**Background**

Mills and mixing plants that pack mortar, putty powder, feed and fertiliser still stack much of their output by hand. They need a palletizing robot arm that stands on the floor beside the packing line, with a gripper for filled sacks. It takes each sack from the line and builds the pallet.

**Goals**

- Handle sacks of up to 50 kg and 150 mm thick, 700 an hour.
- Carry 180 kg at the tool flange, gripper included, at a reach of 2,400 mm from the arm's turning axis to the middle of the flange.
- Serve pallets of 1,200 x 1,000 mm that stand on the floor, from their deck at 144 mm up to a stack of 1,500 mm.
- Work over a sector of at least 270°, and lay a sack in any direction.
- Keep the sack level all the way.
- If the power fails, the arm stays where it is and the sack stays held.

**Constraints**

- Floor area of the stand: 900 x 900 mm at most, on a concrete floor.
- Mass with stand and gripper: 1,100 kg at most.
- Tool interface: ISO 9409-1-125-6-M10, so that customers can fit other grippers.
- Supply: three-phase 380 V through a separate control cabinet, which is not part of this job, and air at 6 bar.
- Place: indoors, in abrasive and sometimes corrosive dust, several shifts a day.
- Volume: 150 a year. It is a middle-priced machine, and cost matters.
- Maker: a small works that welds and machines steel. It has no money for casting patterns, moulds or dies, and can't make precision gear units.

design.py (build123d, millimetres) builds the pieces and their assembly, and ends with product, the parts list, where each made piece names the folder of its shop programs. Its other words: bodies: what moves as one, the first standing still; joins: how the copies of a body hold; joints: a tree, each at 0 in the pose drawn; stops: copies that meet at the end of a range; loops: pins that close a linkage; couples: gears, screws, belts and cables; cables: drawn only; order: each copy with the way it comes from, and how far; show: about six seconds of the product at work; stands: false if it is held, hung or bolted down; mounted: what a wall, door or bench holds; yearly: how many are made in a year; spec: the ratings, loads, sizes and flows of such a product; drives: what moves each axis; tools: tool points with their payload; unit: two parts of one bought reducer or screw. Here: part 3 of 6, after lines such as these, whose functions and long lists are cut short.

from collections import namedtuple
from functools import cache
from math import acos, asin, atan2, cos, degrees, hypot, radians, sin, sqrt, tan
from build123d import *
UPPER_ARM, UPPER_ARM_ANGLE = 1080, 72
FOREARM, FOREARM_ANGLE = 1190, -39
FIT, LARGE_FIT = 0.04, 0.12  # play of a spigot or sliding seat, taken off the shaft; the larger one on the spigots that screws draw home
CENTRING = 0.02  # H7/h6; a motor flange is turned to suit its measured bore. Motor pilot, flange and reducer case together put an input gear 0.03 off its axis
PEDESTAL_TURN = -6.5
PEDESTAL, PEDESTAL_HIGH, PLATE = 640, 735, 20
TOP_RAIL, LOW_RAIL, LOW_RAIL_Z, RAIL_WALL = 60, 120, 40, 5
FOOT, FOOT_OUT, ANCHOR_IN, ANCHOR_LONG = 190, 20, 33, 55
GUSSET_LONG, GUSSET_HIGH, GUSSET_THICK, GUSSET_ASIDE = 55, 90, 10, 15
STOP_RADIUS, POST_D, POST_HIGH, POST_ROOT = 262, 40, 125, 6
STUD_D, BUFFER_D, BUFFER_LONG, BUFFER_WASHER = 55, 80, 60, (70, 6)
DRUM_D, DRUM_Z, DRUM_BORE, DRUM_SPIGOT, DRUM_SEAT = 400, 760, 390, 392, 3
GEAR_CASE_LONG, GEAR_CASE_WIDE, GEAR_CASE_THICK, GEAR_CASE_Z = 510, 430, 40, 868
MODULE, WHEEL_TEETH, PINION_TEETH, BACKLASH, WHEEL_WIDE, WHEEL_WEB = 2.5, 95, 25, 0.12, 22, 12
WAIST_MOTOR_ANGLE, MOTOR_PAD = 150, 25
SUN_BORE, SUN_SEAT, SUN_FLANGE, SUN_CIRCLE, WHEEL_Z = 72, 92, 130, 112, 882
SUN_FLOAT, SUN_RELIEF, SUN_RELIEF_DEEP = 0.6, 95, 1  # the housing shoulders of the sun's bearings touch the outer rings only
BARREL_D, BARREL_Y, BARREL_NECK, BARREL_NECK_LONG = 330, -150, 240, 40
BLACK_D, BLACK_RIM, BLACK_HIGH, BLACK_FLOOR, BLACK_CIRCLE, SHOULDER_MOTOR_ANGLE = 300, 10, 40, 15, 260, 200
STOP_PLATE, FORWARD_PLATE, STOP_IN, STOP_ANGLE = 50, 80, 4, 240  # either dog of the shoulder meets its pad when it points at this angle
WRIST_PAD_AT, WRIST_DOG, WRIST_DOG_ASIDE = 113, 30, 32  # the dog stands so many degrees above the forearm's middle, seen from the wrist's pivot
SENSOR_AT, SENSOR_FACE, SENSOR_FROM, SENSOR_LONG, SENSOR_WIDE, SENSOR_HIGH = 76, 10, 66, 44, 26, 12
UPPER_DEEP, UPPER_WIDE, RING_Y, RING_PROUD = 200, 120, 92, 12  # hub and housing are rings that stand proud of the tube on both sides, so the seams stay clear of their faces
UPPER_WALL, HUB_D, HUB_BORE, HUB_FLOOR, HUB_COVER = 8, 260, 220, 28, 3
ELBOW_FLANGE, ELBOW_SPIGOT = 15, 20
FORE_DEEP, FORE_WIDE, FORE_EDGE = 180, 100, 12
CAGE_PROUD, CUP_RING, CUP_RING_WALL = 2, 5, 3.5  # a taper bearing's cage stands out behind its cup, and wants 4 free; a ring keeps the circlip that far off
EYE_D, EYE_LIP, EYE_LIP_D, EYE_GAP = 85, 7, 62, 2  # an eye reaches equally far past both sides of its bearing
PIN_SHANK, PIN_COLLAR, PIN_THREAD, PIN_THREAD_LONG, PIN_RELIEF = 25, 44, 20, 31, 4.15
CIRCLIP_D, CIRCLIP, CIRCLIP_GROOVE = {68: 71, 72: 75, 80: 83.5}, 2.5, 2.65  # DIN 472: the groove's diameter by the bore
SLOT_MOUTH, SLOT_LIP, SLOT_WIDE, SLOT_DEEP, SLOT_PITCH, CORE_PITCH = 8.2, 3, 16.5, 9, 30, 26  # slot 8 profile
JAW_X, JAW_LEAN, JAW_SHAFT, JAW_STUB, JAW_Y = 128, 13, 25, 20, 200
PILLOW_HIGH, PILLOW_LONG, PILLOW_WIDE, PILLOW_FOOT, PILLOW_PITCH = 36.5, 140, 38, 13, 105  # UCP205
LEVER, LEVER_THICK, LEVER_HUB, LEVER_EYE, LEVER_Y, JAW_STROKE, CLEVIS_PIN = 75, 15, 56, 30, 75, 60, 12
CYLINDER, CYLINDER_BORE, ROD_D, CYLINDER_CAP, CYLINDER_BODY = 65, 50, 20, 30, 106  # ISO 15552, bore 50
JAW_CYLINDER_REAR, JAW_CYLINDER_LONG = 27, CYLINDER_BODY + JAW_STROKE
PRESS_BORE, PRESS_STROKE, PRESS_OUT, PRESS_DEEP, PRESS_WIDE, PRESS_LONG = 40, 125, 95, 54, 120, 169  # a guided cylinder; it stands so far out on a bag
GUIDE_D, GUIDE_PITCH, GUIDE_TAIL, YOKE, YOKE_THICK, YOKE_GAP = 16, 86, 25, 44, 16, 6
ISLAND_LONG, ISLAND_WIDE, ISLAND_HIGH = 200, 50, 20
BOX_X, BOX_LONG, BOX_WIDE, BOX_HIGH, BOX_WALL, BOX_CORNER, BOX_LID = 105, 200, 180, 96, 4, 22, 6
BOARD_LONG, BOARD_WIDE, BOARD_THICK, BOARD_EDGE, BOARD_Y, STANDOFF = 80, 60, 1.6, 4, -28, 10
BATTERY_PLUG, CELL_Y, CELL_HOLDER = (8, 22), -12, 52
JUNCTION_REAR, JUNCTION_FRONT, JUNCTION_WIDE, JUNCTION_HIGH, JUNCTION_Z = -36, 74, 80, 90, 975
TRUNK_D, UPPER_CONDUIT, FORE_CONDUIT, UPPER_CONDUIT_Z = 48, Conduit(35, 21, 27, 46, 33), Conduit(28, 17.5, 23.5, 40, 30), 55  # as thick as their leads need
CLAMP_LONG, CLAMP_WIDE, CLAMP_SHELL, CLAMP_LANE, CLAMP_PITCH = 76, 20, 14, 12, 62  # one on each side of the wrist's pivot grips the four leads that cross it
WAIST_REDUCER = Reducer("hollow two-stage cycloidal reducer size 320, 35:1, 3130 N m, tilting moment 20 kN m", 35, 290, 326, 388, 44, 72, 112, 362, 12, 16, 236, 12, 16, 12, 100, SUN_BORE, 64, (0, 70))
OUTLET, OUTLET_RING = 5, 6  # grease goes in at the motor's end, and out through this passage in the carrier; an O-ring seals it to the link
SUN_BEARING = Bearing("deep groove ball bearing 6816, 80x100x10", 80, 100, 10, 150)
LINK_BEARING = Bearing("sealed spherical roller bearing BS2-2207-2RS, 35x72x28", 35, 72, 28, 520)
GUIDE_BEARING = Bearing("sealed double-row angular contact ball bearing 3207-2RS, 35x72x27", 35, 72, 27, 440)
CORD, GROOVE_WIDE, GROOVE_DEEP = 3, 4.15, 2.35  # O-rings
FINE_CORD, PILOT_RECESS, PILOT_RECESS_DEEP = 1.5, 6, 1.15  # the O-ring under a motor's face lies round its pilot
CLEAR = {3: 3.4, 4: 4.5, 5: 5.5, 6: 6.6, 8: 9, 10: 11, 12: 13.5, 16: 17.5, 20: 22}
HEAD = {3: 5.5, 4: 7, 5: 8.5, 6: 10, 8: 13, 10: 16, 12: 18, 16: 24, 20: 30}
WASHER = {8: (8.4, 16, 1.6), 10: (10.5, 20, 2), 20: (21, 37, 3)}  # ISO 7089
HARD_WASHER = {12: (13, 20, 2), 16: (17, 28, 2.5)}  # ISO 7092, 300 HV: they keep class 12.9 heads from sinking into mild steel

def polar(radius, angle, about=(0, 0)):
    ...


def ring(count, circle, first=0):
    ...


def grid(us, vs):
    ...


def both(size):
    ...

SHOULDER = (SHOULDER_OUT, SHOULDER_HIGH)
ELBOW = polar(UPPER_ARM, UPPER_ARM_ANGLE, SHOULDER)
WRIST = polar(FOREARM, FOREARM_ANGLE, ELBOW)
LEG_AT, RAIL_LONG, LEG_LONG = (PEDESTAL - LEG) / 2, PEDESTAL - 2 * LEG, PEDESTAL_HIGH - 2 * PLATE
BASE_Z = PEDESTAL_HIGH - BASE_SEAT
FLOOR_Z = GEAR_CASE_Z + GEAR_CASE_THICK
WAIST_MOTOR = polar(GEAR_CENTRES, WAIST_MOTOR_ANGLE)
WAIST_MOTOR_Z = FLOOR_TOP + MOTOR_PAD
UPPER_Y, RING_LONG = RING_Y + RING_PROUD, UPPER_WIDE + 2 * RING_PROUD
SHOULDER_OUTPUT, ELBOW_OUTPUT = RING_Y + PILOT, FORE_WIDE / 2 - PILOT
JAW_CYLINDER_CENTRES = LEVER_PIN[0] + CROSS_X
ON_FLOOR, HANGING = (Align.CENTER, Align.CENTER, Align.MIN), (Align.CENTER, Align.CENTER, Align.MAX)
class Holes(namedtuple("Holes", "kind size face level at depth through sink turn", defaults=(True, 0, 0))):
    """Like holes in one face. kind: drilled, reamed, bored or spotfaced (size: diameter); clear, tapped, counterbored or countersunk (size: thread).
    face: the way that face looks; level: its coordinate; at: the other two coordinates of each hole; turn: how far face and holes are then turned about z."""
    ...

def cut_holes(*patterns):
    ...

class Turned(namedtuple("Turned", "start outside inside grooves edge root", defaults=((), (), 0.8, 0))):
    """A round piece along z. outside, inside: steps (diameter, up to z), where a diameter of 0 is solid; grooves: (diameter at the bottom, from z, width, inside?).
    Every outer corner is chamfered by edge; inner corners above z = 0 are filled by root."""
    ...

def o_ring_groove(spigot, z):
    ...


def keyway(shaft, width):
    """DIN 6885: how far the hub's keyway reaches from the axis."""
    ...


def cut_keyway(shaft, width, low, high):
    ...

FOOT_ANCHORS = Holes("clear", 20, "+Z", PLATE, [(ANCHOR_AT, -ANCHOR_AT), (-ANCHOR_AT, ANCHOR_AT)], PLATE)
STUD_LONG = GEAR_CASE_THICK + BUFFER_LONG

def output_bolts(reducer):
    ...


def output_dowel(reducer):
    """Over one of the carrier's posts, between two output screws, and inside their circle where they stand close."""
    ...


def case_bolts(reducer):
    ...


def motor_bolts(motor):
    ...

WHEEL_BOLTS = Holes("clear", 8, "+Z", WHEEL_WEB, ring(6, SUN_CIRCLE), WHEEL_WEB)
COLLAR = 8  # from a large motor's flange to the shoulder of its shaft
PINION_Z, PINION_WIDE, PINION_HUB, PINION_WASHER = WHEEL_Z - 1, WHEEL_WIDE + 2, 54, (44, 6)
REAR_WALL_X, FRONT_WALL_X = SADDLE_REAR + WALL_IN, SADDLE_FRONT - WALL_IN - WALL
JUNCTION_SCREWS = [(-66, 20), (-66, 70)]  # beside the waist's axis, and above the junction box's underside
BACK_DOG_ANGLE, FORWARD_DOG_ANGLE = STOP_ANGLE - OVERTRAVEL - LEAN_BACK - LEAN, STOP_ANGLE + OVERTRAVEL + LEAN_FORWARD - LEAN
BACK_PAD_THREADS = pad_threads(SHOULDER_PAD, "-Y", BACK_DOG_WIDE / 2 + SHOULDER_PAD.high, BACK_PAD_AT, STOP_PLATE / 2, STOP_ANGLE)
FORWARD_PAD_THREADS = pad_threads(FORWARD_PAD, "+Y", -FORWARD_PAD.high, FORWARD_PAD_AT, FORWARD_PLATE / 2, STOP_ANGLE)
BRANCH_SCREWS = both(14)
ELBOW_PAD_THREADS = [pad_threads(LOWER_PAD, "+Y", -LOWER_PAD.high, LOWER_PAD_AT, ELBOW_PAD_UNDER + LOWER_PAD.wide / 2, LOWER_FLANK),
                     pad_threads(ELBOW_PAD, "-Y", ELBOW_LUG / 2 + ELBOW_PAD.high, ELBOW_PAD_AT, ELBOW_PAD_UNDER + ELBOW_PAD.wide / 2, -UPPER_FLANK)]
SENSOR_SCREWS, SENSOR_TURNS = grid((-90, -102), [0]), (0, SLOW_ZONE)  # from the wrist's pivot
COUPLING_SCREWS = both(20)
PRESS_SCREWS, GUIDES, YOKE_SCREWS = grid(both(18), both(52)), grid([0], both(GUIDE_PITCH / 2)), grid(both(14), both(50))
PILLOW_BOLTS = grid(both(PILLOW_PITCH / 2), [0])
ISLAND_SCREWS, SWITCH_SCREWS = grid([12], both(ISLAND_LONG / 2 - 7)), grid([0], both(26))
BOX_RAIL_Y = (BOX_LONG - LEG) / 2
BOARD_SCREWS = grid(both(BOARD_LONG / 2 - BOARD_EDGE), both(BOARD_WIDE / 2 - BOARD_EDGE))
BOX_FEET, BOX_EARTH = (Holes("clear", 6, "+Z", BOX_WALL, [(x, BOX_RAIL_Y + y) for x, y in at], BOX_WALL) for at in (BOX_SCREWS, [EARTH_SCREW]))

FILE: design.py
BOX_STANDOFFS = Holes("tapped", 3, "+Z", STANDOFF, [(x, BOARD_Y + y) for x, y in BOARD_SCREWS], 6)
EARTH_BOSS, BOND_AT = 12, (66, 25)
BOX_BOND = Holes("tapped", 6, "+Z", BOX_WALL + EARTH_BOSS, [BOND_AT], EARTH_BOSS)
LID_BOND = Holes("tapped", 6, "-Z", -EARTH_BOSS, [(BOND_AT[0], -BOND_AT[1])], EARTH_BOSS)
BOX_PORT_Z = 50
BOX_GLAND = Holes("drilled", 63.5, "-Y", -BOX_LONG / 2, [(0, BOX_PORT_Z)], BOX_WALL)
BOX_POWER, BOX_SIGNAL, BOX_AIR = (Holes("drilled", thread + 0.5, "+Y", BOX_LONG / 2, [at], BOX_WALL) for thread, at in ((50, (-30, BOX_PORT_Z)), (32, (34, 34)), (16, (42, 76))))
BOX_PORTS = [BOX_GLAND, BOX_POWER, BOX_SIGNAL, BOX_AIR]
LID_SCREWS = Holes("clear", 6, "+Z", BOX_LID, grid(both(BOX_WIDE / 2 - 9), both(BOX_LONG / 2 - 9)), BOX_LID)
BOX_LID_THREADS = Holes("tapped", 6, "+Z", BOX_HIGH, LID_SCREWS.at, 12)
GASKET, GASKET_SQUEEZE = 2, 0.4


def box_room():
    """The corners are filled, so that the lid's screws stand outside the gasket."""
    with BuildSketch() as room:
        Rectangle(BOX_WIDE - 2 * BOX_WALL, BOX_LONG - 2 * BOX_WALL)
        chamfer(room.vertices(), BOX_CORNER)
    return room.sketch


def gasket_outline():
    with BuildSketch() as outline:
        offset(box_room(), (BOX_WALL + GASKET) / 2)
        offset(box_room(), (BOX_WALL - GASKET) / 2, mode=Mode.SUBTRACT)
    return outline.sketch


def make_connector_box():
    with BuildPart() as box:
        with BuildSketch():
            RectangleRounded(BOX_WIDE, BOX_LONG, 6)
        extrude(amount=BOX_HIGH)
        with BuildSketch():  # its feet lie outside the sealed room
            with Locations(*{(0, y) for _, y in BOX_FEET.at}):
                RectangleRounded(BOX_WIDE + 32, 16, 4)
        extrude(amount=BOX_WALL)
        extrude(Plane.XY.offset(BOX_WALL) * box_room(), BOX_HIGH, mode=Mode.SUBTRACT)
        for boss in (BOX_STANDOFFS, BOX_BOND):
            with Locations(*boss.at):
                Cylinder(boss.size + 1, boss.level, align=ON_FLOOR)
        cut_holes(BOX_FEET, BOX_EARTH, BOX_STANDOFFS, BOX_BOND, BOX_LID_THREADS, *BOX_PORTS)
    return box.part


def make_box_cover():
    with BuildPart() as cover:
        with BuildSketch():
            RectangleRounded(BOX_WIDE, BOX_LONG, 6)
        extrude(amount=BOX_LID)
        extrude(gasket_outline(), GASKET, mode=Mode.SUBTRACT)
        with Locations(*LID_BOND.at):
            Cylinder(LID_BOND.size + 1, EARTH_BOSS, align=HANGING)
        cut_holes(LID_SCREWS, LID_BOND)
    return cover.part


def make_box_gasket():
    """It is drawn free, into the rim that it presses on."""
    with BuildPart() as gasket:
        extrude(Plane.XY.offset(-GASKET_SQUEEZE) * gasket_outline(), GASKET + GASKET_SQUEEZE)
    return gasket.part


BOARD_HOLES = Holes("drilled", 3.2, "+Z", BOARD_THICK, BOARD_SCREWS, BOARD_THICK)
HOLDER_HOLES = Holes("drilled", 2.6, "+Z", BOARD_THICK, [(way * 23.25, CELL_Y - way * 6) for way in (1, -1)], BOARD_THICK)  # Keystone 2460 AA holder


def make_battery_board():
    with BuildPart() as board:
        Box(BOARD_LONG, BOARD_WIDE, BOARD_THICK, align=ON_FLOOR)
        cut_holes(BOARD_HOLES, HOLDER_HOLES)
    return board.part


# ======== Standard parts ========

SOCKET = {3: 2.5, 4: 3, 5: 4, 6: 5, 8: 6, 10: 8, 12: 10, 16: 14, 20: 17}


def male(d, pitch, start, end):
    return {"male": True, "d": d, "pitch": pitch, "from": start, "to": end}


def female(d, pitch, start, end):
    return {"male": False, "d": d, "pitch": pitch, "from": start, "to": end}


def hexagon(across, low, high, mode=Mode.ADD):
    with BuildSketch(Plane.XY.offset(low)) as outline:
        RegularPolygon(across / 2, 6, major_radius=False)
    extrude(outline.sketch, high - low, mode=mode)


def round_part(start, outside, inside=(), grooves=(), edge=0.5):
    with BuildPart() as part:
        revolve(Turned(start, outside, inside, grooves, edge).section(), Axis.Z)
    return part.part


@cache
def make_cap_screw(size, long):
    with BuildPart() as screw:
        with BuildSketch(Plane.XZ):
            Polygon((0, -long), (size / 2 - 0.5, -long), (size / 2, 0.5 - long), (size / 2, 0), (HEAD[size] / 2, 0), (HEAD[size] / 2, 0.9 * size), (HEAD[size] / 2 - 0.1 * size, size), (0, size), align=None)
        revolve(axis=Axis.Z)
        hexagon(SOCKET[size], 0.45 * size, size, Mode.SUBTRACT)
    return screw.part


@cache
def make_countersunk_screw(size, long):
    with BuildPart() as screw:
        with BuildSketch(Plane.XZ):
            Polygon((0, -long), (0.4 * size, -long), (size / 2, 0.1 * size - long), (size / 2, -0.62 * size), (1.12 * size, 0), (0, 0), align=None)
        revolve(axis=Axis.Z)
        hexagon({6: 4, 8: 5, 10: 6}[size], -0.44 * size, 0, Mode.SUBTRACT)
    return screw.part


@cache
def make_set_screw(size, long):
    with BuildPart() as screw:
        revolve(Turned(-long, [(size, 0)], edge=0.5).section(), Axis.Z)
        hexagon(size / 2, -size / 2, 0, Mode.SUBTRACT)
    return screw.part


@cache
def make_nut(size, across, high, collar=0):
    with BuildPart() as nut:
        hexagon(across, 0, high)
        if collar:
            Cylinder(0.46 * across, collar, align=ON_FLOOR)
        Cylinder(size / 2, max(high, collar), align=ON_FLOOR, mode=Mode.SUBTRACT)
    return nut.part


@cache
def make_washer(size):
    bore, outside, thick = WASHER.get(size) or HARD_WASHER[size]
    return round_part(0, [(outside, thick)], [(bore, thick)], edge=0.2)


TOOTHED_WASHER = 0.7


@cache
def make_toothed_washer():
    """DIN 6797 A 6.4; its teeth bite through the paint."""
    with BuildPart() as washer:
        with BuildSketch():
            Circle(5.5)
            Circle(3.2, mode=Mode.SUBTRACT)
            with PolarLocations(5.5, 8):
                Rectangle(2, 1.5, mode=Mode.SUBTRACT)
        extrude(amount=TOOTHED_WASHER)
    return washer.part


@cache
def make_dowel(d, long):
    return round_part(0, [(d, long)], edge=0.1 * d)


@cache
def make_o_ring(bore, cord=CORD):
    with BuildPart() as o_ring:
        Torus((bore + cord) / 2, cord / 2)
    return o_ring.part


def make_locknut(size, outside, high):
    """DIN 981."""
    with BuildPart() as nut:
        revolve(Turned(0, [(outside, high)], [(size, high)]).section(), Axis.Z)
        with PolarLocations(outside / 2, 4):
            Box(5, 6, high, align=ON_FLOOR, mode=Mode.SUBTRACT)
    return nut.part

def make_circlip(bearing):
    d = CIRCLIP_D[bearing.outside]
    with BuildPart() as circlip:
        with BuildSketch():
            Circle(d / 2)
            with Locations((1.2, 0)):
                Circle(d / 2 - 5, mode=Mode.SUBTRACT)
            Rectangle(d, 14, align=(Align.MIN, Align.CENTER), mode=Mode.SUBTRACT)
        extrude(amount=CIRCLIP)
    return circlip.part


@cache
def make_lip_seal(shaft, outside, wide, pinch=0.6):
    """The lip is drawn free, inside the shaft's diameter."""
    r, rim, lip = shaft / 2, outside / 2, shaft / 2 - pinch
    with BuildPart() as seal:
        with BuildSketch(Plane.XZ):
            Polygon((rim, 0.5), (rim, wide - 0.5), (rim - 0.5, wide), (r + 1, wide), (r + 1, wide / 2), (lip, wide / 3), (lip, wide / 5), (r + 2.2, wide / 5), (r + 2.2, wide - 1.6),
                    (rim - 1.6, wide - 1.6), (rim - 1.6, 0), (rim - 0.5, 0), align=None)
        revolve(axis=Axis.Z)
    return seal.part


def ring_section(inner, outer, low, high, mode=Mode.ADD):
    """Within a sketch through the axis."""
    with Locations((inner, low)):
        Rectangle(outer - inner, high - low, align=(Align.MIN, Align.MIN), mode=mode)


def ball_row(radius, z, ball, mode=Mode.ADD):
    with Locations((radius, z)):
        Circle(ball / 2, mode=mode)


@cache
def make_ball_race(track, outside, wide):
    """An outer ring with its row of balls, which run on the diameter track."""
    with BuildPart() as race:
        with BuildSketch(Plane.XZ):
            ring_section(track / 2 + 0.16 * wide, outside / 2, 0, wide)
            ball_row(track / 2, wide / 2, 0.55 * wide)
        revolve(axis=Axis.Z)
    return race.part


def make_ball_inner(bearing):
    track = (bearing.bore + bearing.outside) / 2
    with BuildPart() as inner:
        with BuildSketch(Plane.XZ):
            ring_section(bearing.bore / 2, track / 2 - 0.16 * bearing.wide, 0, bearing.wide)
            ball_row(track / 2, bearing.wide / 2, 0.55 * bearing.wide + 0.06, Mode.SUBTRACT)
        revolve(axis=Axis.Z)
    return inner.part


def raceway(bearing, z):
    return bearing.outside / 2 - (0.18 + 0.24 * z / bearing.wide) * (bearing.outside - bearing.bore) / 2


@cache
def make_taper_cup(bearing):
    rim, wide, front = bearing.outside / 2, bearing.wide, bearing.wide - bearing.cup
    with BuildPart() as cup:
        with BuildSketch(Plane.XZ):
            Polygon((raceway(bearing, front), front), (rim - 0.6, front), (rim, front + 0.6), (rim, wide - 0.6), (rim - 0.6, wide), (raceway(bearing, wide), wide), align=None)
        revolve(axis=Axis.Z)
    return cup.part


@cache
def make_taper_cone(bearing):
    r, wide, high = bearing.bore / 2, bearing.wide, (bearing.outside - bearing.bore) / 2
    rollers = [(raceway(bearing, z) - 0.03, z) for z in (0.15 * wide, 0.9 * wide)]
    with BuildPart() as cone:
        with BuildSketch(Plane.XZ):
            Polygon((r, 0.6), (r + 0.6, 0), (r + 0.45 * high, 0), (r + 0.45 * high, 0.15 * wide), *rollers, (r + 0.25 * high, 0.9 * wide), (r + 0.25 * high, wide), (r, wide), align=None)
            ring_section(raceway(bearing, wide) - 2, raceway(bearing, wide) - 0.8, wide / 2, wide + CAGE_PROUD)  # the cage's small rim
        revolve(axis=Axis.Z)
    return cone.part


LINK_SPHERE = 31.5


@cache
def make_spherical_outer():
    with BuildPart() as outer:
        revolve(Turned(0, [(LINK_BEARING.outside, LINK_BEARING.wide)]).section(), Axis.Z)
        with Locations((0, 0, LINK_BEARING.wide / 2)):
            Sphere(LINK_SPHERE, mode=Mode.SUBTRACT)
    return outer.part


@cache
def make_spherical_inner():
    r, wide = LINK_BEARING.bore / 2, LINK_BEARING.wide
    with BuildPart() as inner:
        with BuildSketch(Plane.XZ):
            for low in (1.5, wide / 2 + 0.5):
                ring_section(r + 1, LINK_SPHERE, low, low + wide / 2 - 2)
            ball_row(0, wide / 2, 2 * LINK_SPHERE - 0.06, Mode.INTERSECT)
            Polygon((r, 0.6), (r + 0.6, 0), (r + 5.5, 0), (r + 5.5, wide), (r, wide), align=None)
        revolve(axis=Axis.Z)
    return inner.part


GUIDE_TRACK, GUIDE_BALL = (GUIDE_BEARING.bore + GUIDE_BEARING.outside) / 4, 10.5
GUIDE_ROWS = [GUIDE_BEARING.wide / 2 + aside for aside in both(5.5)]


@cache
def make_guide_outer():
    with BuildPart() as outer:
        with BuildSketch(Plane.XZ):
            Polygon(*Turned(0, [(GUIDE_BEARING.outside, GUIDE_BEARING.wide)], [(EYE_LIP_D - 2, GUIDE_BEARING.wide)]).corners(), align=None)
            for z in GUIDE_ROWS:
                ball_row(GUIDE_TRACK, z, GUIDE_BALL)
        revolve(axis=Axis.Z)
    return outer.part


@cache
def make_guide_inner():
    with BuildPart() as inner:
        with BuildSketch(Plane.XZ):
            Polygon(*Turned(0, [(PIN_COLLAR + 2, GUIDE_BEARING.wide)], [(GUIDE_BEARING.bore, GUIDE_BEARING.wide)]).corners(), align=None)
            for z in GUIDE_ROWS:
                ball_row(GUIDE_TRACK, z, GUIDE_BALL + 0.06, Mode.SUBTRACT)
        revolve(axis=Axis.Z)
    return inner.part


@cache
def make_grease_nipple(size):
    with BuildPart() as nipple:
        revolve(Turned(-6, [(size, 0), (4, 7), (6.5, 11)], edge=0.8).section(), Axis.Z)
        hexagon(size + 1, 0, 3.5)
    return nipple.part


def make_buffer():
    return round_part(0, [(BUFFER_D, BUFFER_LONG)], [(STUD_D, BUFFER_LONG)], edge=1)


def pad_screws(pad):
    return Holes("counterbored", pad.screw, "+Z", pad.high, grid(both(pad.pitch / 2), [0]), pad.high, sink=pad.high - pad.seat)


@cache
def make_stop_pad(pad):
    """Its screws sit on its steel back, deeper than the pad is ever squeezed."""
    with BuildPart() as block:
        Box(pad.long, pad.wide, pad.high, align=ON_FLOOR)
        chamfer(block.edges().group_by(Axis.Z)[-1], 3)
        cut_holes(pad_screws(pad))
    return block.part


SENSOR_FEET = Holes("counterbored", 5, "+Z", SENSOR_HIGH, SENSOR_SCREWS, SENSOR_HIGH, sink=5.5)


@cache
def make_limit_switch():
    """Its round face looks at the sector across a gap of 2; the wrist plate, 14 off, is out of its range."""
    with BuildPart() as switch:
        with Locations((-SENSOR_FROM - SENSOR_LONG / 2, 0)):
            Box(SENSOR_LONG, SENSOR_WIDE, SENSOR_HIGH - 0.5, align=ON_FLOOR)
        with Locations((-SENSOR_AT, 0)):
            Cylinder(SENSOR_FACE / 2, SENSOR_HIGH, align=ON_FLOOR)
        cut_holes(SENSOR_FEET)
    return switch.part


# ======== Reducers. z = 0 is the carrier's output face, and the motor lies toward +z. ========

RING_PINS = 40


def stack(reducer):
    """Along the axis: the case's nose, the first main bearing and its width, a disc's width, the second bearing, and the end of the carrier."""
    nose, first, bearing, disc = (round(reducer.long * share) for share in (0.1, 0.21, 0.15, 0.155))
    second = first + bearing + 2 * disc + 1.5
    return nose, first, bearing, disc, second, second + bearing + 1


def main_bearing_d(reducer):
    return (reducer.carrier + reducer.spigot) / 2


def eccentricity(reducer):
    return round(reducer.carrier * 0.0075, 1)


def crank_places(reducer):
    return ring(3, reducer.carrier * (0.7 if reducer.hollow else 0.5), 60)


def post_places(reducer):
    """The first lies behind the dowel's hole, and carries the force of pressing through to an anvil on the hold flange."""
    return ring(3, reducer.carrier * (0.66 if reducer.hollow else 0.6))


def case_o_ring(reducer):
    return reducer.flange_to + 6


def reducer_case_holes(reducer):
    return Holes("clear", reducer.case_screw, "-Z", reducer.flange_from, case_bolts(reducer), reducer.flange_to - reducer.flange_from)


def carrier_threads(reducer):
    return Holes("tapped", reducer.out_screw, "-Z", 0, output_bolts(reducer), 1.75 * reducer.out_screw)


def make_reducer_case(reducer):
    nose, first, bearing, _, second, end = stack(reducer)
    spigot, seat, pin_circle = reducer.spigot - CENTRING, main_bearing_d(reducer), reducer.carrier + 4
    with BuildPart() as case:
        revolve(Turned(nose, [(spigot, reducer.flange_from), (reducer.flange, reducer.flange_to), (spigot, end)], [(seat, first + bearing), (pin_circle, second), (seat, end)],
                       [o_ring_groove(reducer.spigot, case_o_ring(reducer))]).section(), Axis.Z)
        with Locations((0, 0, first + bearing + 0.5)), PolarLocations(pin_circle / 2, RING_PINS):
            Cylinder(0.0175 * reducer.carrier, second - first - bearing - 1, align=ON_FLOOR)
        cut_holes(reducer_case_holes(reducer))
    return case.part


def make_reducer_carrier(reducer):
    """Output flange and hold flange, joined by three posts that pass through the discs."""
    _, first, bearing, _, second, end = stack(reducer)
    rim = (reducer.carrier - FIT) / 2
    with BuildPart() as carrier:
        with BuildSketch(Plane.XZ):
            Polygon((reducer.hollow / 2, 0), (rim - 0.8, 0), (rim, 0.8), (rim, first + bearing), (reducer.hollow / 2, first + bearing), align=None)
            ring_section((reducer.hollow or reducer.sun + 4) / 2, rim, second, end)
            if reducer.hollow:
                ring_section(0, SUN_BEARING.outside / 2, end - SUN_BEARING.wide, end, Mode.SUBTRACT)
                ring_section(0, SUN_RELIEF / 2, end - SUN_BEARING.wide - SUN_RELIEF_DEEP, end, Mode.SUBTRACT)
            for z in (first, second):
                ball_row(reducer.carrier / 2, z + bearing / 2, 0.55 * bearing + 0.06, Mode.SUBTRACT)
        revolve(axis=Axis.Z)
        with Locations((0, 0, first + bearing)), Locations(*post_places(reducer)):
            Cylinder(0.085 * reducer.carrier, second - first - bearing, align=ON_FLOOR)
        with Locations((0, 0, first + bearing / 2)), Locations(*crank_places(reducer)):
            Cylinder(0.05 * reducer.carrier, end, align=ON_FLOOR, mode=Mode.SUBTRACT)
        cut_holes(carrier_threads(reducer), Holes("reamed", reducer.dowel, "-Z", 0, output_dowel(reducer), 1.25 * reducer.dowel),
                  Holes("drilled", OUTLET, "-Z", 0, [reducer.outlet], first + bearing), Holes("spotfaced", OUTLET_RING + 2 * FINE_CORD, "-Z", 0, [reducer.outlet], PILOT_RECESS_DEEP))
    return carrier.part


@cache
def make_reducer_disc(reducer):
    """One lobe fewer than the case has pins; the lobes are drawn clear of the pins."""
    throw, lobes = eccentricity(reducer), RING_PINS - 1
    tip = reducer.carrier * (0.5 - 0.0175) + 2 - throw - 0.3
    with BuildPart() as disc:
        with BuildSketch():
            with BuildLine():
                for k in range(lobes):
                    ThreePointArc(*(polar(r, (k + f) * 360 / lobes) for r, f in ((tip - 2 * throw, 0), (tip, 0.5), (tip - 2 * throw, 1))))
            make_face()
            Circle((reducer.hollow or reducer.sun) / 2 + throw + 3, mode=Mode.SUBTRACT)
            with Locations(*crank_places(reducer)):
                Circle(0.075 * reducer.carrier, mode=Mode.SUBTRACT)
            with Locations(*post_places(reducer)):
                Circle(0.085 * reducer.carrier + throw + 0.5, mode=Mode.SUBTRACT)
        extrude(amount=stack(reducer)[3], dir=(0, 0, 1))
    return disc.part


def disc_places(reducer):
    _, first, bearing, disc, _, _ = stack(reducer)
    return [Pos(way * eccentricity(reducer), 0, first + bearing + 0.5 + k * (disc + 0.5)) for k, way in enumerate((1, -1))]


@cache
def make_reducer_crank(reducer):
    """Two eccentrics, half a turn apart, under a spur gear that is drawn at its pitch circle"""
    _, first, bearing, disc, _, end = stack(reducer)
    with BuildPart() as crank:
        revolve(Turned(first + bearing / 2, [(0.1 * reducer.carrier, end + 2), (2 * hypot(*crank_places(reducer)[0]) - reducer.sun - 0.6, reducer.long)], edge=0.5).section(), Axis.Z)
        with Locations(*disc_places(reducer)):
            Cylinder(0.075 * reducer.carrier, disc, align=ON_FLOOR)
    return crank.part


def make_main_bearing(reducer):
    return make_ball_race(reducer.carrier, main_bearing_d(reducer), stack(reducer)[2])


def main_bearing_places(reducer):
    return [Pos(0, 0, stack(reducer)[k]) for k in (1, 4)]


def make_reducer_seal(reducer):
    outside = main_bearing_d(reducer)
    return make_lip_seal(reducer.carrier - FIT, outside, min(10, stack(reducer)[1] - stack(reducer)[0] - 1), 0.06 * (outside - reducer.carrier))


def seal_place(reducer):
    return Pos(0, 0, stack(reducer)[1] - 1) * Rot(180, 0, 0)


def outlet_place(reducer):
    return Pos(*reducer.outlet, PILOT_RECESS_DEEP - FINE_CORD / 2)


def shaft_collar(motor):
    return COLLAR if motor.shaft > 30 else 5


def shaft_screw(motor):
    return 8 if motor.shaft > 30 else 6


def make_input_gear(reducer, motor, face):
    """It is keyed and screwed to the shaft of a motor whose flange lies at z = face."""
    floor, top = face - motor.shaft_long, face - shaft_collar(motor) - 0.5
    with BuildPart() as gear:
        revolve(Turned(stack(reducer)[5] + 2, [(reducer.sun, max(floor - 8, reducer.long + 1.5)), (motor.shaft + 13, top)], [(CLEAR[shaft_screw(motor)], floor), (motor.shaft, top)], edge=0.5).section(), Axis.Z)
        cut_keyway(motor.shaft, motor.key, floor, top)
    return gear.part


SUN_THREADS = Holes("tapped", 8, "+Z", WHEEL_Z - DRUM_Z, WHEEL_BOLTS.at, WHEEL_Z - DRUM_Z - WAIST_REDUCER.long - 2)


def make_waist_sun():
    end, top = stack(WAIST_REDUCER)[5], FLOOR_Z + SUN_BEARING.wide - DRUM_Z
    steps = [(SUN_BEARING.bore, end), (SUN_BEARING.bore + 6, end + 2), (WAIST_REDUCER.sun, WAIST_REDUCER.long + 2), (SUN_FLANGE, WHEEL_Z - DRUM_Z), (SUN_SEAT - FIT, FLOOR_Z - DRUM_Z), (SUN_BEARING.bore, top)]
    with BuildPart() as sun:
        revolve(Turned(end - SUN_BEARING.wide, steps, [(SUN_BORE, top)], edge=0.5).section(), Axis.Z)
        cut_holes(SUN_THREADS)
    return sun.part


# ======== Servo motors. z = 0 is the flange's face, the shaft points to -z, and the sockets look toward +x. ========

SOCKET_BASE = 5


def motor_layout(motor):
    """A bearing's width and track, the stator's diameter, and along the axis the stator room's start and end and the brake's start."""
    bearing = round(0.09 * motor.side)
    track = motor.shaft + 5 + 1.2 * bearing
    return bearing, track, motor.circle - HEAD[motor.screw] - motor.side // 8, motor.flange + 4, round(0.66 * motor.long), round(0.66 * motor.long) + bearing + 4


def motor_sockets(motor):
    """Power with brake, then the encoder: thread and place."""
    return [(d, Plane((motor.side / 2 + SOCKET_BASE, 0, motor.long - back), x_dir=(0, 1, 0), z_dir=(1, 0, 0)).location)
            for d, back in ((motor.power, 1.6 * motor.signal + motor.power), (motor.signal, 0.9 * motor.signal))]


def socket_threads(motor):
    return [male(d, 1, tuple(at.position), tuple((at * Pos(0, 0, d / 2)).position)) for d, at in motor_sockets(motor)]


def motor_screws(motor):
    return Holes("clear", motor.screw, "+Z", motor.flange, motor_bolts(motor), motor.flange)


@cache
def make_motor_frame(motor):
    bearing, track, stator, start, end, brake = motor_layout(motor)
    seat, journal = track + 1.2 * bearing, motor.shaft + 5.4
    room = [(journal, 2), (seat, 2 + bearing), (seat - 6, start), (stator, end), (seat, end + bearing), (seat - 6, brake), (stator - 10, motor.long - 6), (motor.shaft / 2, motor.long)]
    with BuildPart() as frame:
        with BuildSketch():
            Rectangle(motor.side, motor.side)
            Circle(motor.corners / 2, mode=Mode.INTERSECT)
        extrude(amount=motor.long)
        with Locations((0, 0, motor.flange)), PolarLocations(motor.corners / 2, 4, 45):  # the corners are fluted for the screws
            Cylinder((motor.corners - motor.circle + HEAD[motor.screw]) / 2 + 1.5, motor.long, align=ON_FLOOR, mode=Mode.SUBTRACT)
        revolve(Turned(-4, [(motor.pilot - CENTRING, 1)], edge=0.5).section(), Axis.Z)
        revolve(Turned(-4, room, edge=0.1).section(), Axis.Z, mode=Mode.SUBTRACT)
        cut_holes(motor_screws(motor))
        for d, at in motor_sockets(motor):
            with Locations(at):
                Box(1.4 * d, 1.4 * d, SOCKET_BASE, align=HANGING)
                Cylinder(d / 2, d / 2, align=ON_FLOOR)
    return frame.part


@cache
def make_motor_stator(motor):
    """The laminations, with the heads of the winding at either end."""
    _, _, stator, start, end, _ = motor_layout(motor)
    head = 0.1 * motor.side
    return round_part(start + 2, [(0.9 * stator, start + head), (stator, end - head), (0.9 * stator, end - 2)], [(0.66 * stator, start + head), (0.6 * stator, end - head), (0.66 * stator, end - 2)])


def rotor_thread(motor):
    return Holes("tapped", shaft_screw(motor), "-Z", -motor.shaft_long, [(0, 0)], 3 * shaft_screw(motor))


@cache
def make_motor_rotor(motor):
    """Shaft with key, magnet core and brake disc."""
    bearing, track, stator, start, end, brake = motor_layout(motor)
    head, journal, collar = 0.1 * motor.side, motor.shaft + 5, shaft_collar(motor)
    steps = [(motor.shaft - 0.01, -collar), (journal, 2.5), (track - 0.32 * bearing, 1.5 + bearing), (journal, start + head), (0.6 * stator - 1.2, end - head), (journal, end + 0.5),
             (track - 0.32 * bearing, end + bearing - 0.5), (journal, brake + 4.2), (0.7 * stator, brake + 7.8), (0.6 * motor.shaft, motor.long - 7), (0.3 * motor.shaft, motor.long + motor.cap_high / 2)]
    with BuildPart() as rotor:
        revolve(Turned(-motor.shaft_long, steps, edge=0.4).section(), Axis.Z)
        for z in (2, end):
            with Locations((0, 0, z + bearing / 2)):
                Torus(track / 2, 0.275 * bearing + 0.03, mode=Mode.SUBTRACT)
        with BuildSketch(Plane.YZ):
            with Locations((0, -(motor.shaft_long + collar) / 2)):
                SlotOverall(motor.shaft_long - collar - 6, motor.key - 0.02, rotation=90)
        extrude(amount=keyway(motor.shaft, motor.key) - 0.3)
        cut_holes(rotor_thread(motor))
    return rotor.part


def make_motor_bearing(motor):
    bearing, track = motor_layout(motor)[:2]
    return make_ball_race(track, track + 1.2 * bearing, bearing)


def motor_bearing_places(motor):
    return [Pos(0, 0, z) for z in (2, motor_layout(motor)[4])]


@cache
def make_motor_brake(motor):
    """Back plate and magnet body, either side of the rotor's disc; springs apply it, 24 V lifts it."""
    _, _, stator, _, _, brake = motor_layout(motor)
    return round_part(brake, [(stator - 10, motor.long - 6)], [(motor.shaft + 12, brake + 4), (0.7 * stator + 4, brake + 8), (motor.shaft + 4, motor.long - 6)], edge=0.3)


@cache
def make_motor_encoder(motor):
    return round_part(motor.long, [(motor.cap - 16, motor.long + motor.cap_high - 8)], [(0.3 * motor.shaft + 0.2, motor.long + motor.cap_high / 2 + 1), (0, motor.long + motor.cap_high - 8)])


@cache
def make_motor_cap(motor):
    return round_part(motor.long, [(motor.cap, motor.long + motor.cap_high)], [(motor.cap - 6, motor.long + motor.cap_high - 3), (0, motor.long + motor.cap_high)], edge=2)


def pilot_ring(motor):
    return int(motor.pilot + PILOT_RECESS - 2 * FINE_CORD)


def plug_outlet(d):
    return 1.3 * d, 0, 1.1 * d


@cache
def make_plug(d):
    """Keyed right-angle plug with a union nut."""
    with BuildPart() as plug:
        revolve(Turned(0, [(1.25 * d, 0.6 * d), (d, 1.6 * d)], [(d, d / 2 + 0.6), (0, 1.6 * d)], edge=0.04 * d).section(), Axis.Z)
        with Locations(Pos(plug_outlet(d)) * Rot(0, 90, 0)):
            Cylinder(0.4 * d, 1.3 * d, align=HANGING)
    return plug.part


# ======== Harness fittings ========

CLIP_THICK, BRANCH_LONG, NIPPLE = 3, 60, 8


@cache
def make_conduit_clip(conduit):
    with BuildPart() as clip:
        with BuildSketch(Plane.YZ):
            with Locations((conduit.tab, conduit.axis)):
                Circle(conduit.axis - 0.2)
            with Locations((-8, 0)):
                Rectangle(conduit.tab + 8, CLIP_THICK, align=(Align.MIN, Align.MIN))
            with Locations((conduit.tab, conduit.axis)):
                Circle(conduit.d / 2 + 0.6, mode=Mode.SUBTRACT)
        extrude(amount=6, both=True)
        cut_holes(Holes("clear", 6, "+Z", CLIP_THICK, [(0, 0)], CLIP_THICK))
    return clip.part


def nipples(ports, long, wall):
    """Glands or tube fittings on a hollow body: (place on its outside, way out, cable's diameter)."""
    for at, way, d in ports:
        with Locations(Plane(at, z_dir=way).location):
            Cylinder(d / 2 + min(4, 0.25 * d), long, align=ON_FLOOR)
            with Locations((0, 0, -wall)):
                Cylinder(d / 2 + 0.3, long + wall, align=ON_FLOOR, mode=Mode.SUBTRACT)


POWER_D, SIGNAL_D, SMALL_POWER_D, SMALL_SIGNAL_D, HOSE_D, TUBE_D, SENSOR_D, REED_D = 14, 8, 8, 6, 10, 8, 4, 3
LANE = 6.5  # the four leads to the wrist leave their conduit in a square, so far from its middle
WRIST_LEADS = HOSE_D, SIGNAL_D, SMALL_POWER_D, SMALL_SIGNAL_D  # air and cable for the gripper, power and encoder of the tool motor
CLAMP_LANES = [(k - 1.5) * CLAMP_LANE for k in range(4)]
CLAMP_SCREWS = Holes("counterbored", 6, "+Z", CLAMP_SHELL, grid(both(CLAMP_PITCH / 2), [0]), CLAMP_SHELL, sink=6.5)


@cache
def make_clamp_shell():
    """Two make a clamp, which closes round the leads on z = 0. Ribs in its grooves bite 0.3 into each sheath, and are left out."""
    with BuildPart() as shell:
        Box(CLAMP_LONG, CLAMP_WIDE, CLAMP_SHELL, align=ON_FLOOR)
        for x, d in zip(CLAMP_LANES, WRIST_LEADS):
            with Locations(Pos(x, 0, 0) * Rot(90, 0, 0)):
                Cylinder(d / 2, CLAMP_WIDE, mode=Mode.SUBTRACT)
        cut_holes(CLAMP_SCREWS)
    return shell.part


FEED_LONG, FEED_WIDE, FEED_HIGH = 24, 30, 2 * CLAMP_SHELL - 4
FEED_PORTS = [((way * FEED_LONG / 2, y, CLAMP_SHELL), (way, 0, 0), d) for way in (-1, 1) for y, d in zip(both(7.5), WRIST_LEADS)]
FEED_FEET = Holes("clear", 5, "+Z", CLIP_THICK, grid([0], COUPLING_SCREWS), CLIP_THICK)


def make_wrist_coupling():
    """Here the arm's hose and cable end, and the gripper's yellow loop begins; its nuts grip all four ends."""
    with BuildPart() as block:
        Box(FEED_LONG, FEED_WIDE, FEED_HIGH, align=ON_FLOOR)
        Box(FEED_LONG - 8, 2 * COUPLING_SCREWS[1] + 10, CLIP_THICK, align=ON_FLOOR)
        nipples(FEED_PORTS, NIPPLE, 4)
        cut_holes(FEED_FEET)
    return block.part


def end_port(conduit, way, d):
    return (way * BRANCH_LONG / 2, conduit.aside, conduit.branch / 2), (way, 0, 0), d


def side_port(conduit, x, d):
    return (x, conduit.aside - conduit.branch / 2, 0.6 * conduit.branch), (0, -1, 0), d


ELBOW_BRANCH = [end_port(UPPER_CONDUIT, 1, UPPER_CONDUIT.d), end_port(UPPER_CONDUIT, -1, FORE_CONDUIT.d), side_port(UPPER_CONDUIT, -8, POWER_D), side_port(UPPER_CONDUIT, 12, SIGNAL_D)]
WRIST_BRANCH = [end_port(FORE_CONDUIT, 1, FORE_CONDUIT.d),
                *(((-BRANCH_LONG / 2, FORE_CONDUIT.aside + y * LANE, FORE_CONDUIT.axis + z * LANE), (-1, 0, 0), d) for (y, z), d in zip(grid(both(1), both(1)), WRIST_LEADS)),
                *(side_port(FORE_CONDUIT, x, SENSOR_D) for x in both(5))]


def make_branch(conduit, ports):
    with BuildPart() as branch:
        with Locations((0, conduit.aside, conduit.branch / 2)):
            Box(BRANCH_LONG, conduit.branch, conduit.branch)
        with Locations((0, 3, 0)):
            Box(BRANCH_LONG - 16, 22, CLIP_THICK, align=ON_FLOOR)
        with Locations((0, conduit.aside, conduit.branch / 2)):
            Box(BRANCH_LONG - 4, conduit.branch - 4, conduit.branch - 4, mode=Mode.SUBTRACT)
        nipples(ports, 5, 2)
        cut_holes(Holes("clear", 6, "+Z", CLIP_THICK, grid(BRANCH_SCREWS, [0]), CLIP_THICK))
    return branch.part


JUNCTION_PORTS = [((0, 0, 0), (0, 0, -1), TRUNK_D), ((-18, -20, JUNCTION_HIGH), (0, 0, 1), POWER_D), ((10, -20, JUNCTION_HIGH), (0, 0, 1), SIGNAL_D),
                  ((-22, -JUNCTION_WIDE / 2, 15), (0, -1, 0), POWER_D), ((-24, -JUNCTION_WIDE / 2, 38), (0, -1, 0), SIGNAL_D), ((-12, 18, JUNCTION_HIGH), (0, 0, 1), UPPER_CONDUIT.d)]
JUNCTION_EAR = Holes("clear", 6, "-X", REAR_WALL_X - 6, JUNCTION_SCREWS, 6)


def make_junction_box():
    with BuildPart() as box:
        with Locations(((JUNCTION_REAR + JUNCTION_FRONT) / 2, 0, JUNCTION_HIGH / 2)):
            Box(JUNCTION_FRONT - JUNCTION_REAR, JUNCTION_WIDE, JUNCTION_HIGH)
            Box(JUNCTION_FRONT - JUNCTION_REAR - 6, JUNCTION_WIDE - 6, JUNCTION_HIGH - 6, mode=Mode.SUBTRACT)
        with Locations((REAR_WALL_X - 3, -JUNCTION_WIDE / 2 - 18, JUNCTION_HIGH / 2)):
            Box(6, 40, JUNCTION_HIGH - 20)
        with Locations((JUNCTION_FRONT - 18, 0, JUNCTION_HIGH / 2)):  # terminal strip
            Box(30, JUNCTION_WIDE - 16, 36)
        nipples(JUNCTION_PORTS, 2 * NIPPLE, 3)
        cut_holes(JUNCTION_EAR)
    return box.part


BULKHEAD = 12


@cache
def make_bulkhead(thread, bore, long):
    """A gland, socket or air coupling that goes through a wall; its thread points to -z."""
    with BuildPart() as fitting:
        revolve(Turned(-BULKHEAD, [(thread, 0), (thread + 2, long)]).section(), Axis.Z)
        hexagon(thread + 6, 0, 5)
        with Locations((0, 0, -BULKHEAD)):
            Cylinder(bore / 2, long + BULKHEAD, align=ON_FLOOR, mode=Mode.SUBTRACT)
    return fitting.part


EARTH_D, LUG_THICK, LUG_MOUTH = 5, 1, (0, 18, 3.5)


@cache
def make_earth_lug():
    with BuildPart() as lug:
        with BuildSketch():
            Circle(5.5)
            Rectangle(5, 10, align=(Align.CENTER, Align.MIN))
            Circle(3.2, mode=Mode.SUBTRACT)
        extrude(amount=LUG_THICK)
        with Locations(Pos(LUG_MOUTH) * Rot(90, 0, 0)):
            Cylinder(LUG_MOUTH[2] - 0.1, 10, align=ON_FLOOR)
            Cylinder(EARTH_D / 2 + 0.1, 7, align=ON_FLOOR, mode=Mode.SUBTRACT)
    return lug.part


# ======== Pneumatics and bearings of the gripper ========

PORT, PORT_PITCH, PISTON, FORK_WIDE, FORK_SLOT = 13.16, 1.337, 22, 32, 16  # G1/4
REED_LONG, REED_ASIDE = 28, 14
PILLOW_SEAT = 40
PILLOW_FEET = Holes("clear", 10, "-Y", PILLOW_HIGH - PILLOW_FOOT, PILLOW_BOLTS, PILLOW_FOOT)
PILLOW_SET_SCREW = Holes("tapped", 6, "-Y", -17, [(0, 19)], 5.5)


@cache
def make_pillow_block():
    with BuildPart() as block:
        with Locations((0, PILLOW_HIGH - PILLOW_FOOT / 2, 0)):
            Box(PILLOW_LONG, PILLOW_FOOT, PILLOW_WIDE)
        with BuildSketch():
            Polygon((-40, PILLOW_HIGH - 5), (-33, -8), (33, -8), (40, PILLOW_HIGH - 5), align=None)
            Circle(34)
        extrude(amount=13, both=True)
        Cylinder(PILLOW_SEAT / 2 - 2.5, PILLOW_WIDE, mode=Mode.SUBTRACT)
        Cylinder(PILLOW_SEAT / 2, 15, mode=Mode.SUBTRACT)
        cut_holes(PILLOW_FEET)
    return block.part


@cache
def make_pillow_insert():
    with BuildPart() as insert:
        revolve(Turned(-14, [(34, -7.45), (PILLOW_SEAT - 0.06, 7.45), (34, 24)], [(JAW_SHAFT, 24)], edge=0.5).section(), Axis.Z)
        cut_holes(PILLOW_SET_SCREW)
    return insert.part


def cylinder_ports(start, long):
    return [Plane((CYLINDER / 2, 0, z), x_dir=(0, 0, 1), z_dir=(1, 0, 0)).location for z in (start + CYLINDER_CAP / 2, start + long - CYLINDER_CAP / 2)]


def port_threads(ports):
    return [female(PORT, PORT_PITCH, tuple(at.position), tuple((at * Pos(0, 0, -11)).position)) for at in ports]


def piston_room(start, long, stroke):
    low = start + (long - stroke - PISTON) / 2
    return low, low + stroke + PISTON


def reed_places(start, long, stroke):
    """A reed switch stands over the piston at either end of its stroke."""
    return [start + (long + way * stroke) / 2 for way in (-1, 1)]


def cylinder_barrel(start, long, stroke):
    """End caps, profile tube with two reed switches, bore, and the passages from both ports."""
    low, high = piston_room(start, long, stroke)
    for z, size, corner, high_by in ((start, CYLINDER, 5, CYLINDER_CAP), (start, CYLINDER - 4, 10, long), (start + long - CYLINDER_CAP, CYLINDER, 5, CYLINDER_CAP)):
        with BuildSketch(Plane.XY.offset(z)) as section:
            RectangleRounded(size, size, corner)
        extrude(section.sketch, high_by)
    with Locations(*[(CYLINDER / 2, REED_ASIDE, z) for z in reed_places(start, long, stroke)]):
        Box(8, 6, REED_LONG)
    with Locations((0, 0, low)):
        Cylinder(CYLINDER_BORE / 2, high - low, align=ON_FLOOR, mode=Mode.SUBTRACT)
        Cylinder(ROD_D / 2 + 0.03, start + long - low, align=ON_FLOOR, mode=Mode.SUBTRACT)
    with Locations(*cylinder_ports(start, long)):
        Cylinder(PORT / 2, 14, align=HANGING, mode=Mode.SUBTRACT)
    with Locations((CYLINDER / 2 - 14, 0, start + long / 2)):
        Cylinder(3, long - CYLINDER_CAP, mode=Mode.SUBTRACT)


def clevis(z, start, end):
    """A fork about a pin at z, solid from start, with its slot open at end."""
    way = 1 if end > start else -1
    with Locations((0, 0, (start + z) / 2)):
        Box(FORK_WIDE - 4, FORK_WIDE, abs(z - start))
    with Locations(Pos(0, 0, z) * Rot(90, 0, 0)):
        Cylinder(FORK_WIDE / 2 - 2, FORK_WIDE)
        Cylinder(CLEVIS_PIN / 2, FORK_WIDE, mode=Mode.SUBTRACT)
    with Locations((0, 0, z - way * 7.5)):
        Box(FORK_WIDE, FORK_SLOT, 45, mode=Mode.SUBTRACT)


@cache
def make_jaw_cylinder():
    with BuildPart() as barrel:
        clevis(0, JAW_CYLINDER_REAR + 1, -1)
        cylinder_barrel(JAW_CYLINDER_REAR, JAW_CYLINDER_LONG, JAW_STROKE)
    return barrel.part


@cache
def make_jaw_rod():
    high = piston_room(JAW_CYLINDER_REAR, JAW_CYLINDER_LONG, JAW_STROKE)[1]
    with BuildPart() as rod:
        revolve(Turned(high - PISTON, [(CYLINDER_BORE - 0.06, high), (ROD_D, JAW_CYLINDER_CENTRES - 45)], edge=0.5).section(), Axis.Z)
        clevis(JAW_CYLINDER_CENTRES, JAW_CYLINDER_CENTRES - 48, JAW_CYLINDER_CENTRES + 1)
    return rod.part


PRESS_THREADS = Holes("tapped", 8, "-Z", 0, PRESS_SCREWS, 18)
YOKE_END = PRESS_LONG + YOKE_GAP + PRESS_OUT + YOKE_THICK
YOKE_THREADS = Holes("tapped", 8, "+Z", YOKE_END, YOKE_SCREWS, YOKE_THICK)
PRESS_PORT_ASIDE, PRESS_PORT_IN = 24, 16
PRESS_PORTS = [Plane((PRESS_DEEP / 2, PRESS_PORT_ASIDE, z), x_dir=(0, 0, 1), z_dir=(1, 0, 0)).location for z in (PRESS_PORT_IN, PRESS_LONG - PRESS_PORT_IN)]


def make_press_cylinder():
    """Its two guide bushes take the moment of a bag that lies off centre, and keep the plate from turning."""
    low, high = piston_room(0, PRESS_LONG, PRESS_STROKE)
    with BuildPart() as body:
        with BuildSketch():
            RectangleRounded(PRESS_DEEP, PRESS_WIDE, 3)
            with Locations(*GUIDES):
                Circle(GUIDE_D / 2 + 0.03, mode=Mode.SUBTRACT)
        extrude(amount=PRESS_LONG)
        with Locations(*[(-PRESS_DEEP / 2, REED_ASIDE, z) for z in reed_places(0, PRESS_LONG, PRESS_STROKE)]):
            Box(8, 6, REED_LONG)
        with Locations((0, 0, low)):
            Cylinder(PRESS_BORE / 2, high - low, align=ON_FLOOR, mode=Mode.SUBTRACT)
            Cylinder(GUIDE_D / 2 + 0.03, PRESS_LONG - low, align=ON_FLOOR, mode=Mode.SUBTRACT)
        with Locations(*PRESS_PORTS):
            Cylinder(PORT / 2, 11, align=HANGING, mode=Mode.SUBTRACT)
        with Locations(*[Pos(PRESS_DEEP / 2 - 11, PRESS_PORT_ASIDE, z) * Rot(90, 0, 0) for z in (low + 0.5, high - 0.5)]):  # from each port to its end of the bore
            Cylinder(2.5, PRESS_PORT_ASIDE, align=ON_FLOOR, mode=Mode.SUBTRACT)
        cut_holes(PRESS_THREADS)
    return body.part


def make_press_rod():
    """Piston, rod, two guide rods and their yoke."""
    piston = piston_room(0, PRESS_LONG, PRESS_STROKE)[0] + PRESS_OUT
    with BuildPart() as rod:
        revolve(Turned(piston, [(PRESS_BORE - 0.06, piston + PISTON), (GUIDE_D, YOKE_END - 1)], edge=0.5).section(), Axis.Z)
        with Locations((0, 0, YOKE_END)):
            Box(YOKE, PRESS_WIDE - 2, YOKE_THICK, align=HANGING)
            with Locations(*GUIDES):
                Cylinder(GUIDE_D / 2, YOKE_END - PRESS_OUT + GUIDE_TAIL, align=HANGING)
        cut_holes(YOKE_THREADS)
    return rod.part


ELBOW_OUTLET = (18, 0, 12)


@cache
def make_air_elbow():
    with BuildPart() as elbow:
        revolve(Turned(-8, [(PORT, 0), (14, 19)]).section(), Axis.Z)
        hexagon(17, 0, 4)
        with Locations(Pos(ELBOW_OUTLET) * Rot(0, 90, 0)):
            Cylinder(6.5, ELBOW_OUTLET[0], align=HANGING)
            Cylinder(TUBE_D / 2 + 0.2, ELBOW_OUTLET[0], align=HANGING, mode=Mode.SUBTRACT)
        with Locations((0, 0, -8)):
            Cylinder(3, 23, align=ON_FLOOR, mode=Mode.SUBTRACT)
    return elbow.part


PIN_GROOVE = FORK_WIDE + 0.3


@cache
def make_clevis_pin():
    return round_part(-3, [(18, 0), (CLEVIS_PIN - 0.05, PIN_GROOVE + 3.5)], grooves=[(9, PIN_GROOVE, 1.15, False)])


@cache
def make_e_clip():
    with BuildPart() as clip:
        with BuildSketch():
            Circle(9.25)
            Circle(4.5, mode=Mode.SUBTRACT)
            Rectangle(10, 7.6, align=(Align.MIN, Align.CENTER), mode=Mode.SUBTRACT)
        extrude(amount=1.1)
    return clip.part


@cache
def make_key(key, square_end=False):
    """It lies in a shaft along z, and starts at z = 0."""
    with BuildPart() as piece:
        with BuildSketch(Plane.YZ.offset(key.shaft / 2 - key.deep)):
            with Locations((0, key.long / 2)):
                SlotOverall(key.long, key.wide, rotation=90)
                if square_end:
                    Rectangle(key.wide, key.long / 2, align=(Align.CENTER, Align.MIN))
        extrude(amount=key.high)
    return piece.part


@cache
def make_slot_nut():
    """z = 0 is the profile's face."""
    with BuildPart() as nut:
        with BuildSketch(Plane.YZ):
            Polygon((-7.8, -SLOT_LIP), (-7.8, -6), (-5.2, 0.4 - SLOT_DEEP), (5.2, 0.4 - SLOT_DEEP), (7.8, -6), (7.8, -SLOT_LIP), align=None)
        extrude(amount=10, both=True)
        cut_holes(Holes("tapped", 8, "+Z", 0, [(0, 0)], SLOT_DEEP))
    return nut.part


ISLAND_OUT = [((-ISLAND_WIDE / 2, y, ISLAND_HIGH / 2), (-1, 0, 0), d) for y, d in ((-90, TUBE_D), (-79, REED_D), (-68, TUBE_D), (-48, TUBE_D), (-27, TUBE_D), (-17, REED_D),
                                                                                (-8, 6), (6, 4), (20, TUBE_D), (80, TUBE_D), (92, REED_D))]
ISLAND_IN = [((x, -ISLAND_LONG / 2, ISLAND_HIGH / 2), (0, -1, 0), d) for x, d in ((-15, HOSE_D), (0, SIGNAL_D))]
ISLAND_FEET = Holes("clear", 5, "+Z", ISLAND_HIGH, ISLAND_SCREWS, ISLAND_HIGH)


def make_valve_island():
    with BuildPart() as island:
        Box(ISLAND_WIDE, ISLAND_LONG, ISLAND_HIGH, align=ON_FLOOR)
        chamfer(island.edges().group_by(Axis.Z)[-1], 2)
        nipples(ISLAND_OUT + ISLAND_IN, 4, 4)
        cut_holes(ISLAND_FEET)
    return island.part


SWITCH_PORTS = [((-22, y, 9), (-1, 0, 0), d) for y, d in ((8, 6), (-6, 4))]
SWITCH_FEET = Holes("clear", 5, "+Z", 4, SWITCH_SCREWS, 4)


def make_pressure_switch():
    with BuildPart() as switch:
        Box(30, 66, 4, align=ON_FLOOR)
        with BuildSketch(Plane.XZ):
            RectangleRounded(44, 2 * ISLAND_HIGH, 6)
            Rectangle(44, ISLAND_HIGH, align=(Align.CENTER, Align.MIN), mode=Mode.INTERSECT)
        extrude(amount=17, both=True)
        nipples(SWITCH_PORTS, 4, 4)
        cut_holes(SWITCH_FEET)
    return switch.part


COUPLING_PORTS = ([((x, 19, 25), (0, 0, 1), d) for x, d in ((-8, HOSE_D), (8, SIGNAL_D))]  # the inlets look outward, so that their leads pass under the forearm's nose
                  + [((18, 19, z), (1, 0, 0), d) for z, d in ((7.5, HOSE_D), (19, SIGNAL_D))])


def make_coupling_block():
    with BuildPart() as block:
        with Locations((0, 19, 0)):
            Box(36, 22, 25, align=ON_FLOOR)
        Box(36, 16, CLIP_THICK, align=ON_FLOOR)
        nipples(COUPLING_PORTS, 5, 4)
        cut_holes(Holes("clear", 5, "+Z", CLIP_THICK, [(0, 0)], CLIP_THICK))
    return block.part


# ======== Where the pieces stand ========

FLIP = Rot(180, 0, 0)
UP, DOWN, NEAR, FAR = (0, 0, 1), (0, 0, -1), (0, -1, 0), (0, 1, 0)

def near(at, y, turn=0):
    """A place on an axis across the arm, with z toward the near side."""
    return Pos(at[0], y, at[1]) * Rot(90, 0, 0) * Rot(0, 0, turn)


def far(at, y, turn=0):
    return near(at, y, turn) * FLIP


def spot(place, point=(0, 0, 0)):
    return tuple((place * Pos(point)).position)


def toward(place, way=(0, 0, 1)):
    return tuple(round(v, 6) for v in Vector(spot(place, way)) - Vector(spot(place)))


def on_top(x, level, z):
    """On an arm tube's upper face, with x back along the arm and y toward the near side."""
    return Plane((x, level, z), x_dir=(-1, 0, 0), z_dir=(0, 1, 0)).location


def pad_place(piece, threads):
    """A stop pad lies over its two threads."""
    a, b = (Vector(p) for p in threads.points())
    return piece * Plane((a + b) / 2, x_dir=b - a, z_dir=threads.normal()).location


STAND = Rot(0, 0, PEDESTAL_TURN)
CORNERS = [STAND * Rot(0, 0, 90 * k) for k in range(4)]
FEET = [corner * Pos(LEG_AT + FOOT_OUT, LEG_AT + FOOT_OUT, 0) for corner in CORNERS]
GUSSETS = [corner * at for corner in CORNERS for at in (near((PEDESTAL / 2, PLATE), LEG_AT + GUSSET_ASIDE + GUSSET_THICK / 2),
                                                        Rot(0, 0, 90) * near((PEDESTAL / 2, PLATE), GUSSET_THICK / 2 - LEG_AT - GUSSET_ASIDE))]
ANCHORS = [at for foot in FEET for at in FOOT_ANCHORS.seats(foot)]
TOP_PLACE, BASE_PLACE = STAND * Pos(0, 0, PEDESTAL_HIGH - PLATE), STAND * Pos(0, 0, BASE_Z)
BOX_PLACE = STAND * Pos(BOX_X, LEG_AT - BOX_RAIL_Y, LOW_RAIL_Z + LOW_RAIL)
COVER_PLACE, BOARD_PLACE = BOX_PLACE * Pos(0, 0, BOX_HIGH), BOX_PLACE * Pos(0, BOARD_Y, STANDOFF)
EARTH_PLACES = [BOX_PLACE * Pos(BOX_EARTH.points()[0]), BOX_PLACE * Pos(BOX_BOND.points()[0]) * Rot(0, 0, 180), COVER_PLACE * Pos(LID_BOND.points()[0]) * Rot(0, 180, 0)]  # pedestal, box and lid
EARTH_LUGS = [at * Pos(0, 0, TOOTHED_WASHER) for at in EARTH_PLACES]
POST_PLACE = STAND * Pos(STOP_RADIUS, 0, PEDESTAL_HIGH)

WAIST_CARRIER, WAIST_CASE = STAND * Pos(0, 0, DRUM_Z), Pos(0, 0, DRUM_Z) * Rot(0, 0, WAIST_MOTOR_ANGLE)
WAIST_SUN = WAIST_CASE * Rot(0, 0, 180 / WHEEL_TEETH)
WHEEL_PLACE = WAIST_SUN * Pos(0, 0, WHEEL_Z - DRUM_Z)
WAIST_STATOR = Pos(*WAIST_MOTOR, WAIST_MOTOR_Z) * Rot(0, 0, WAIST_MOTOR_ANGLE + 90)
WAIST_ROTOR = WAIST_STATOR * Rot(0, 0, 90)
PINION_PLACE = WAIST_ROTOR * Pos(0, 0, PINION_Z - WAIST_MOTOR_Z)
WASHER_PLACE = PINION_PLACE * Pos(0, 0, PINION_WASHER[1]) * FLIP
GEAR_CASE_PLACE, FLOOR_PLACE, JUNCTION_PLACE = Pos(0, 0, GEAR_CASE_Z), Pos(0, 0, FLOOR_Z), Pos(0, 0, JUNCTION_Z)
STUD_PLACE = Pos(-STOP_RADIUS, 0, FLOOR_Z) * FLIP
STUD_END = STUD_PLACE * Pos(0, 0, STUD_LONG)

SHOULDER_CASE, SHOULDER_CARRIER = near(SHOULDER, SHOULDER_OUTPUT, SHOULDER_MOTOR_ANGLE), near(SHOULDER, SHOULDER_OUTPUT, UPPER_ARM_ANGLE)
SHOULDER_FLANGE_PLACE = near(SHOULDER, BARREL_Y, SHOULDER_MOTOR_ANGLE)
SHOULDER_MOTOR_FACE = SHOULDER_OUTPUT - BARREL_Y + BLACK_FLOOR
SHOULDER_MOTOR = SHOULDER_CASE * Pos(0, 0, SHOULDER_MOTOR_FACE)
HUB_PLACE, UPPER_PLACE = far(SHOULDER, RING_Y, UPPER_ARM_ANGLE), near(SHOULDER, UPPER_Y + UPPER_WIDE, UPPER_ARM_ANGLE)
HUB_BACKINGS, HOUSING_BACKINGS = ([near(at, UPPER_Y + UPPER_WIDE - UPPER_WALL, way), far(at, UPPER_Y + UPPER_WALL, way)] for at, way in ((SHOULDER, UPPER_ARM_ANGLE), (ELBOW, UPPER_ARM_ANGLE + 180)))
STOP_TRACKS = RING_Y + STOP_IN + STOP_PLATE, RING_Y + RING_LONG - STOP_IN
STOP_BLOCKS = [near(SHOULDER, y) for y in STOP_TRACKS]
DOGS = [near(SHOULDER, y, angle) for y, angle in zip(STOP_TRACKS, (BACK_DOG_ANGLE, FORWARD_DOG_ANGLE))]
STOP_PADS = [pad_place(block, threads) for block, threads in zip(STOP_BLOCKS, (BACK_PAD_THREADS, FORWARD_PAD_THREADS))]

ELBOW_CASE, ELBOW_CARRIER = far(ELBOW, ELBOW_OUTPUT, UPPER_ARM_ANGLE + 90), far(ELBOW, ELBOW_OUTPUT, FOREARM_ANGLE)
ELBOW_FLANGE_PLACE = far(ELBOW, RING_Y + RING_LONG, UPPER_ARM_ANGLE + 90)
ELBOW_MOTOR_FACE = RING_Y + RING_LONG + ELBOW_FLANGE - ELBOW_OUTPUT
ELBOW_MOTOR = ELBOW_CASE * Pos(0, 0, ELBOW_MOTOR_FACE)
FORE_PLACE, DISC_PLACE = near(ELBOW, FORE_WIDE / 2, FOREARM_ANGLE), near(ELBOW, -FORE_WIDE / 2, FOREARM_ANGLE)
ELBOW_DOG_PLACE, WRIST_DOG_PLACE = FORE_PLACE * FLIP, far(WRIST, FORE_WIDE / 2, FOREARM_ANGLE + 180 - WRIST_DOG_ASIDE) * Pos(WRIST_PAD_AT, 0, 0)
SENSOR_PLACES = [far(WRIST, FORE_WIDE / 2, FOREARM_ANGLE + turn) for turn in SENSOR_TURNS]
ELBOW_PADS = [pad_place(ELBOW_DOG_PLACE, threads) for threads in ELBOW_PAD_THREADS]
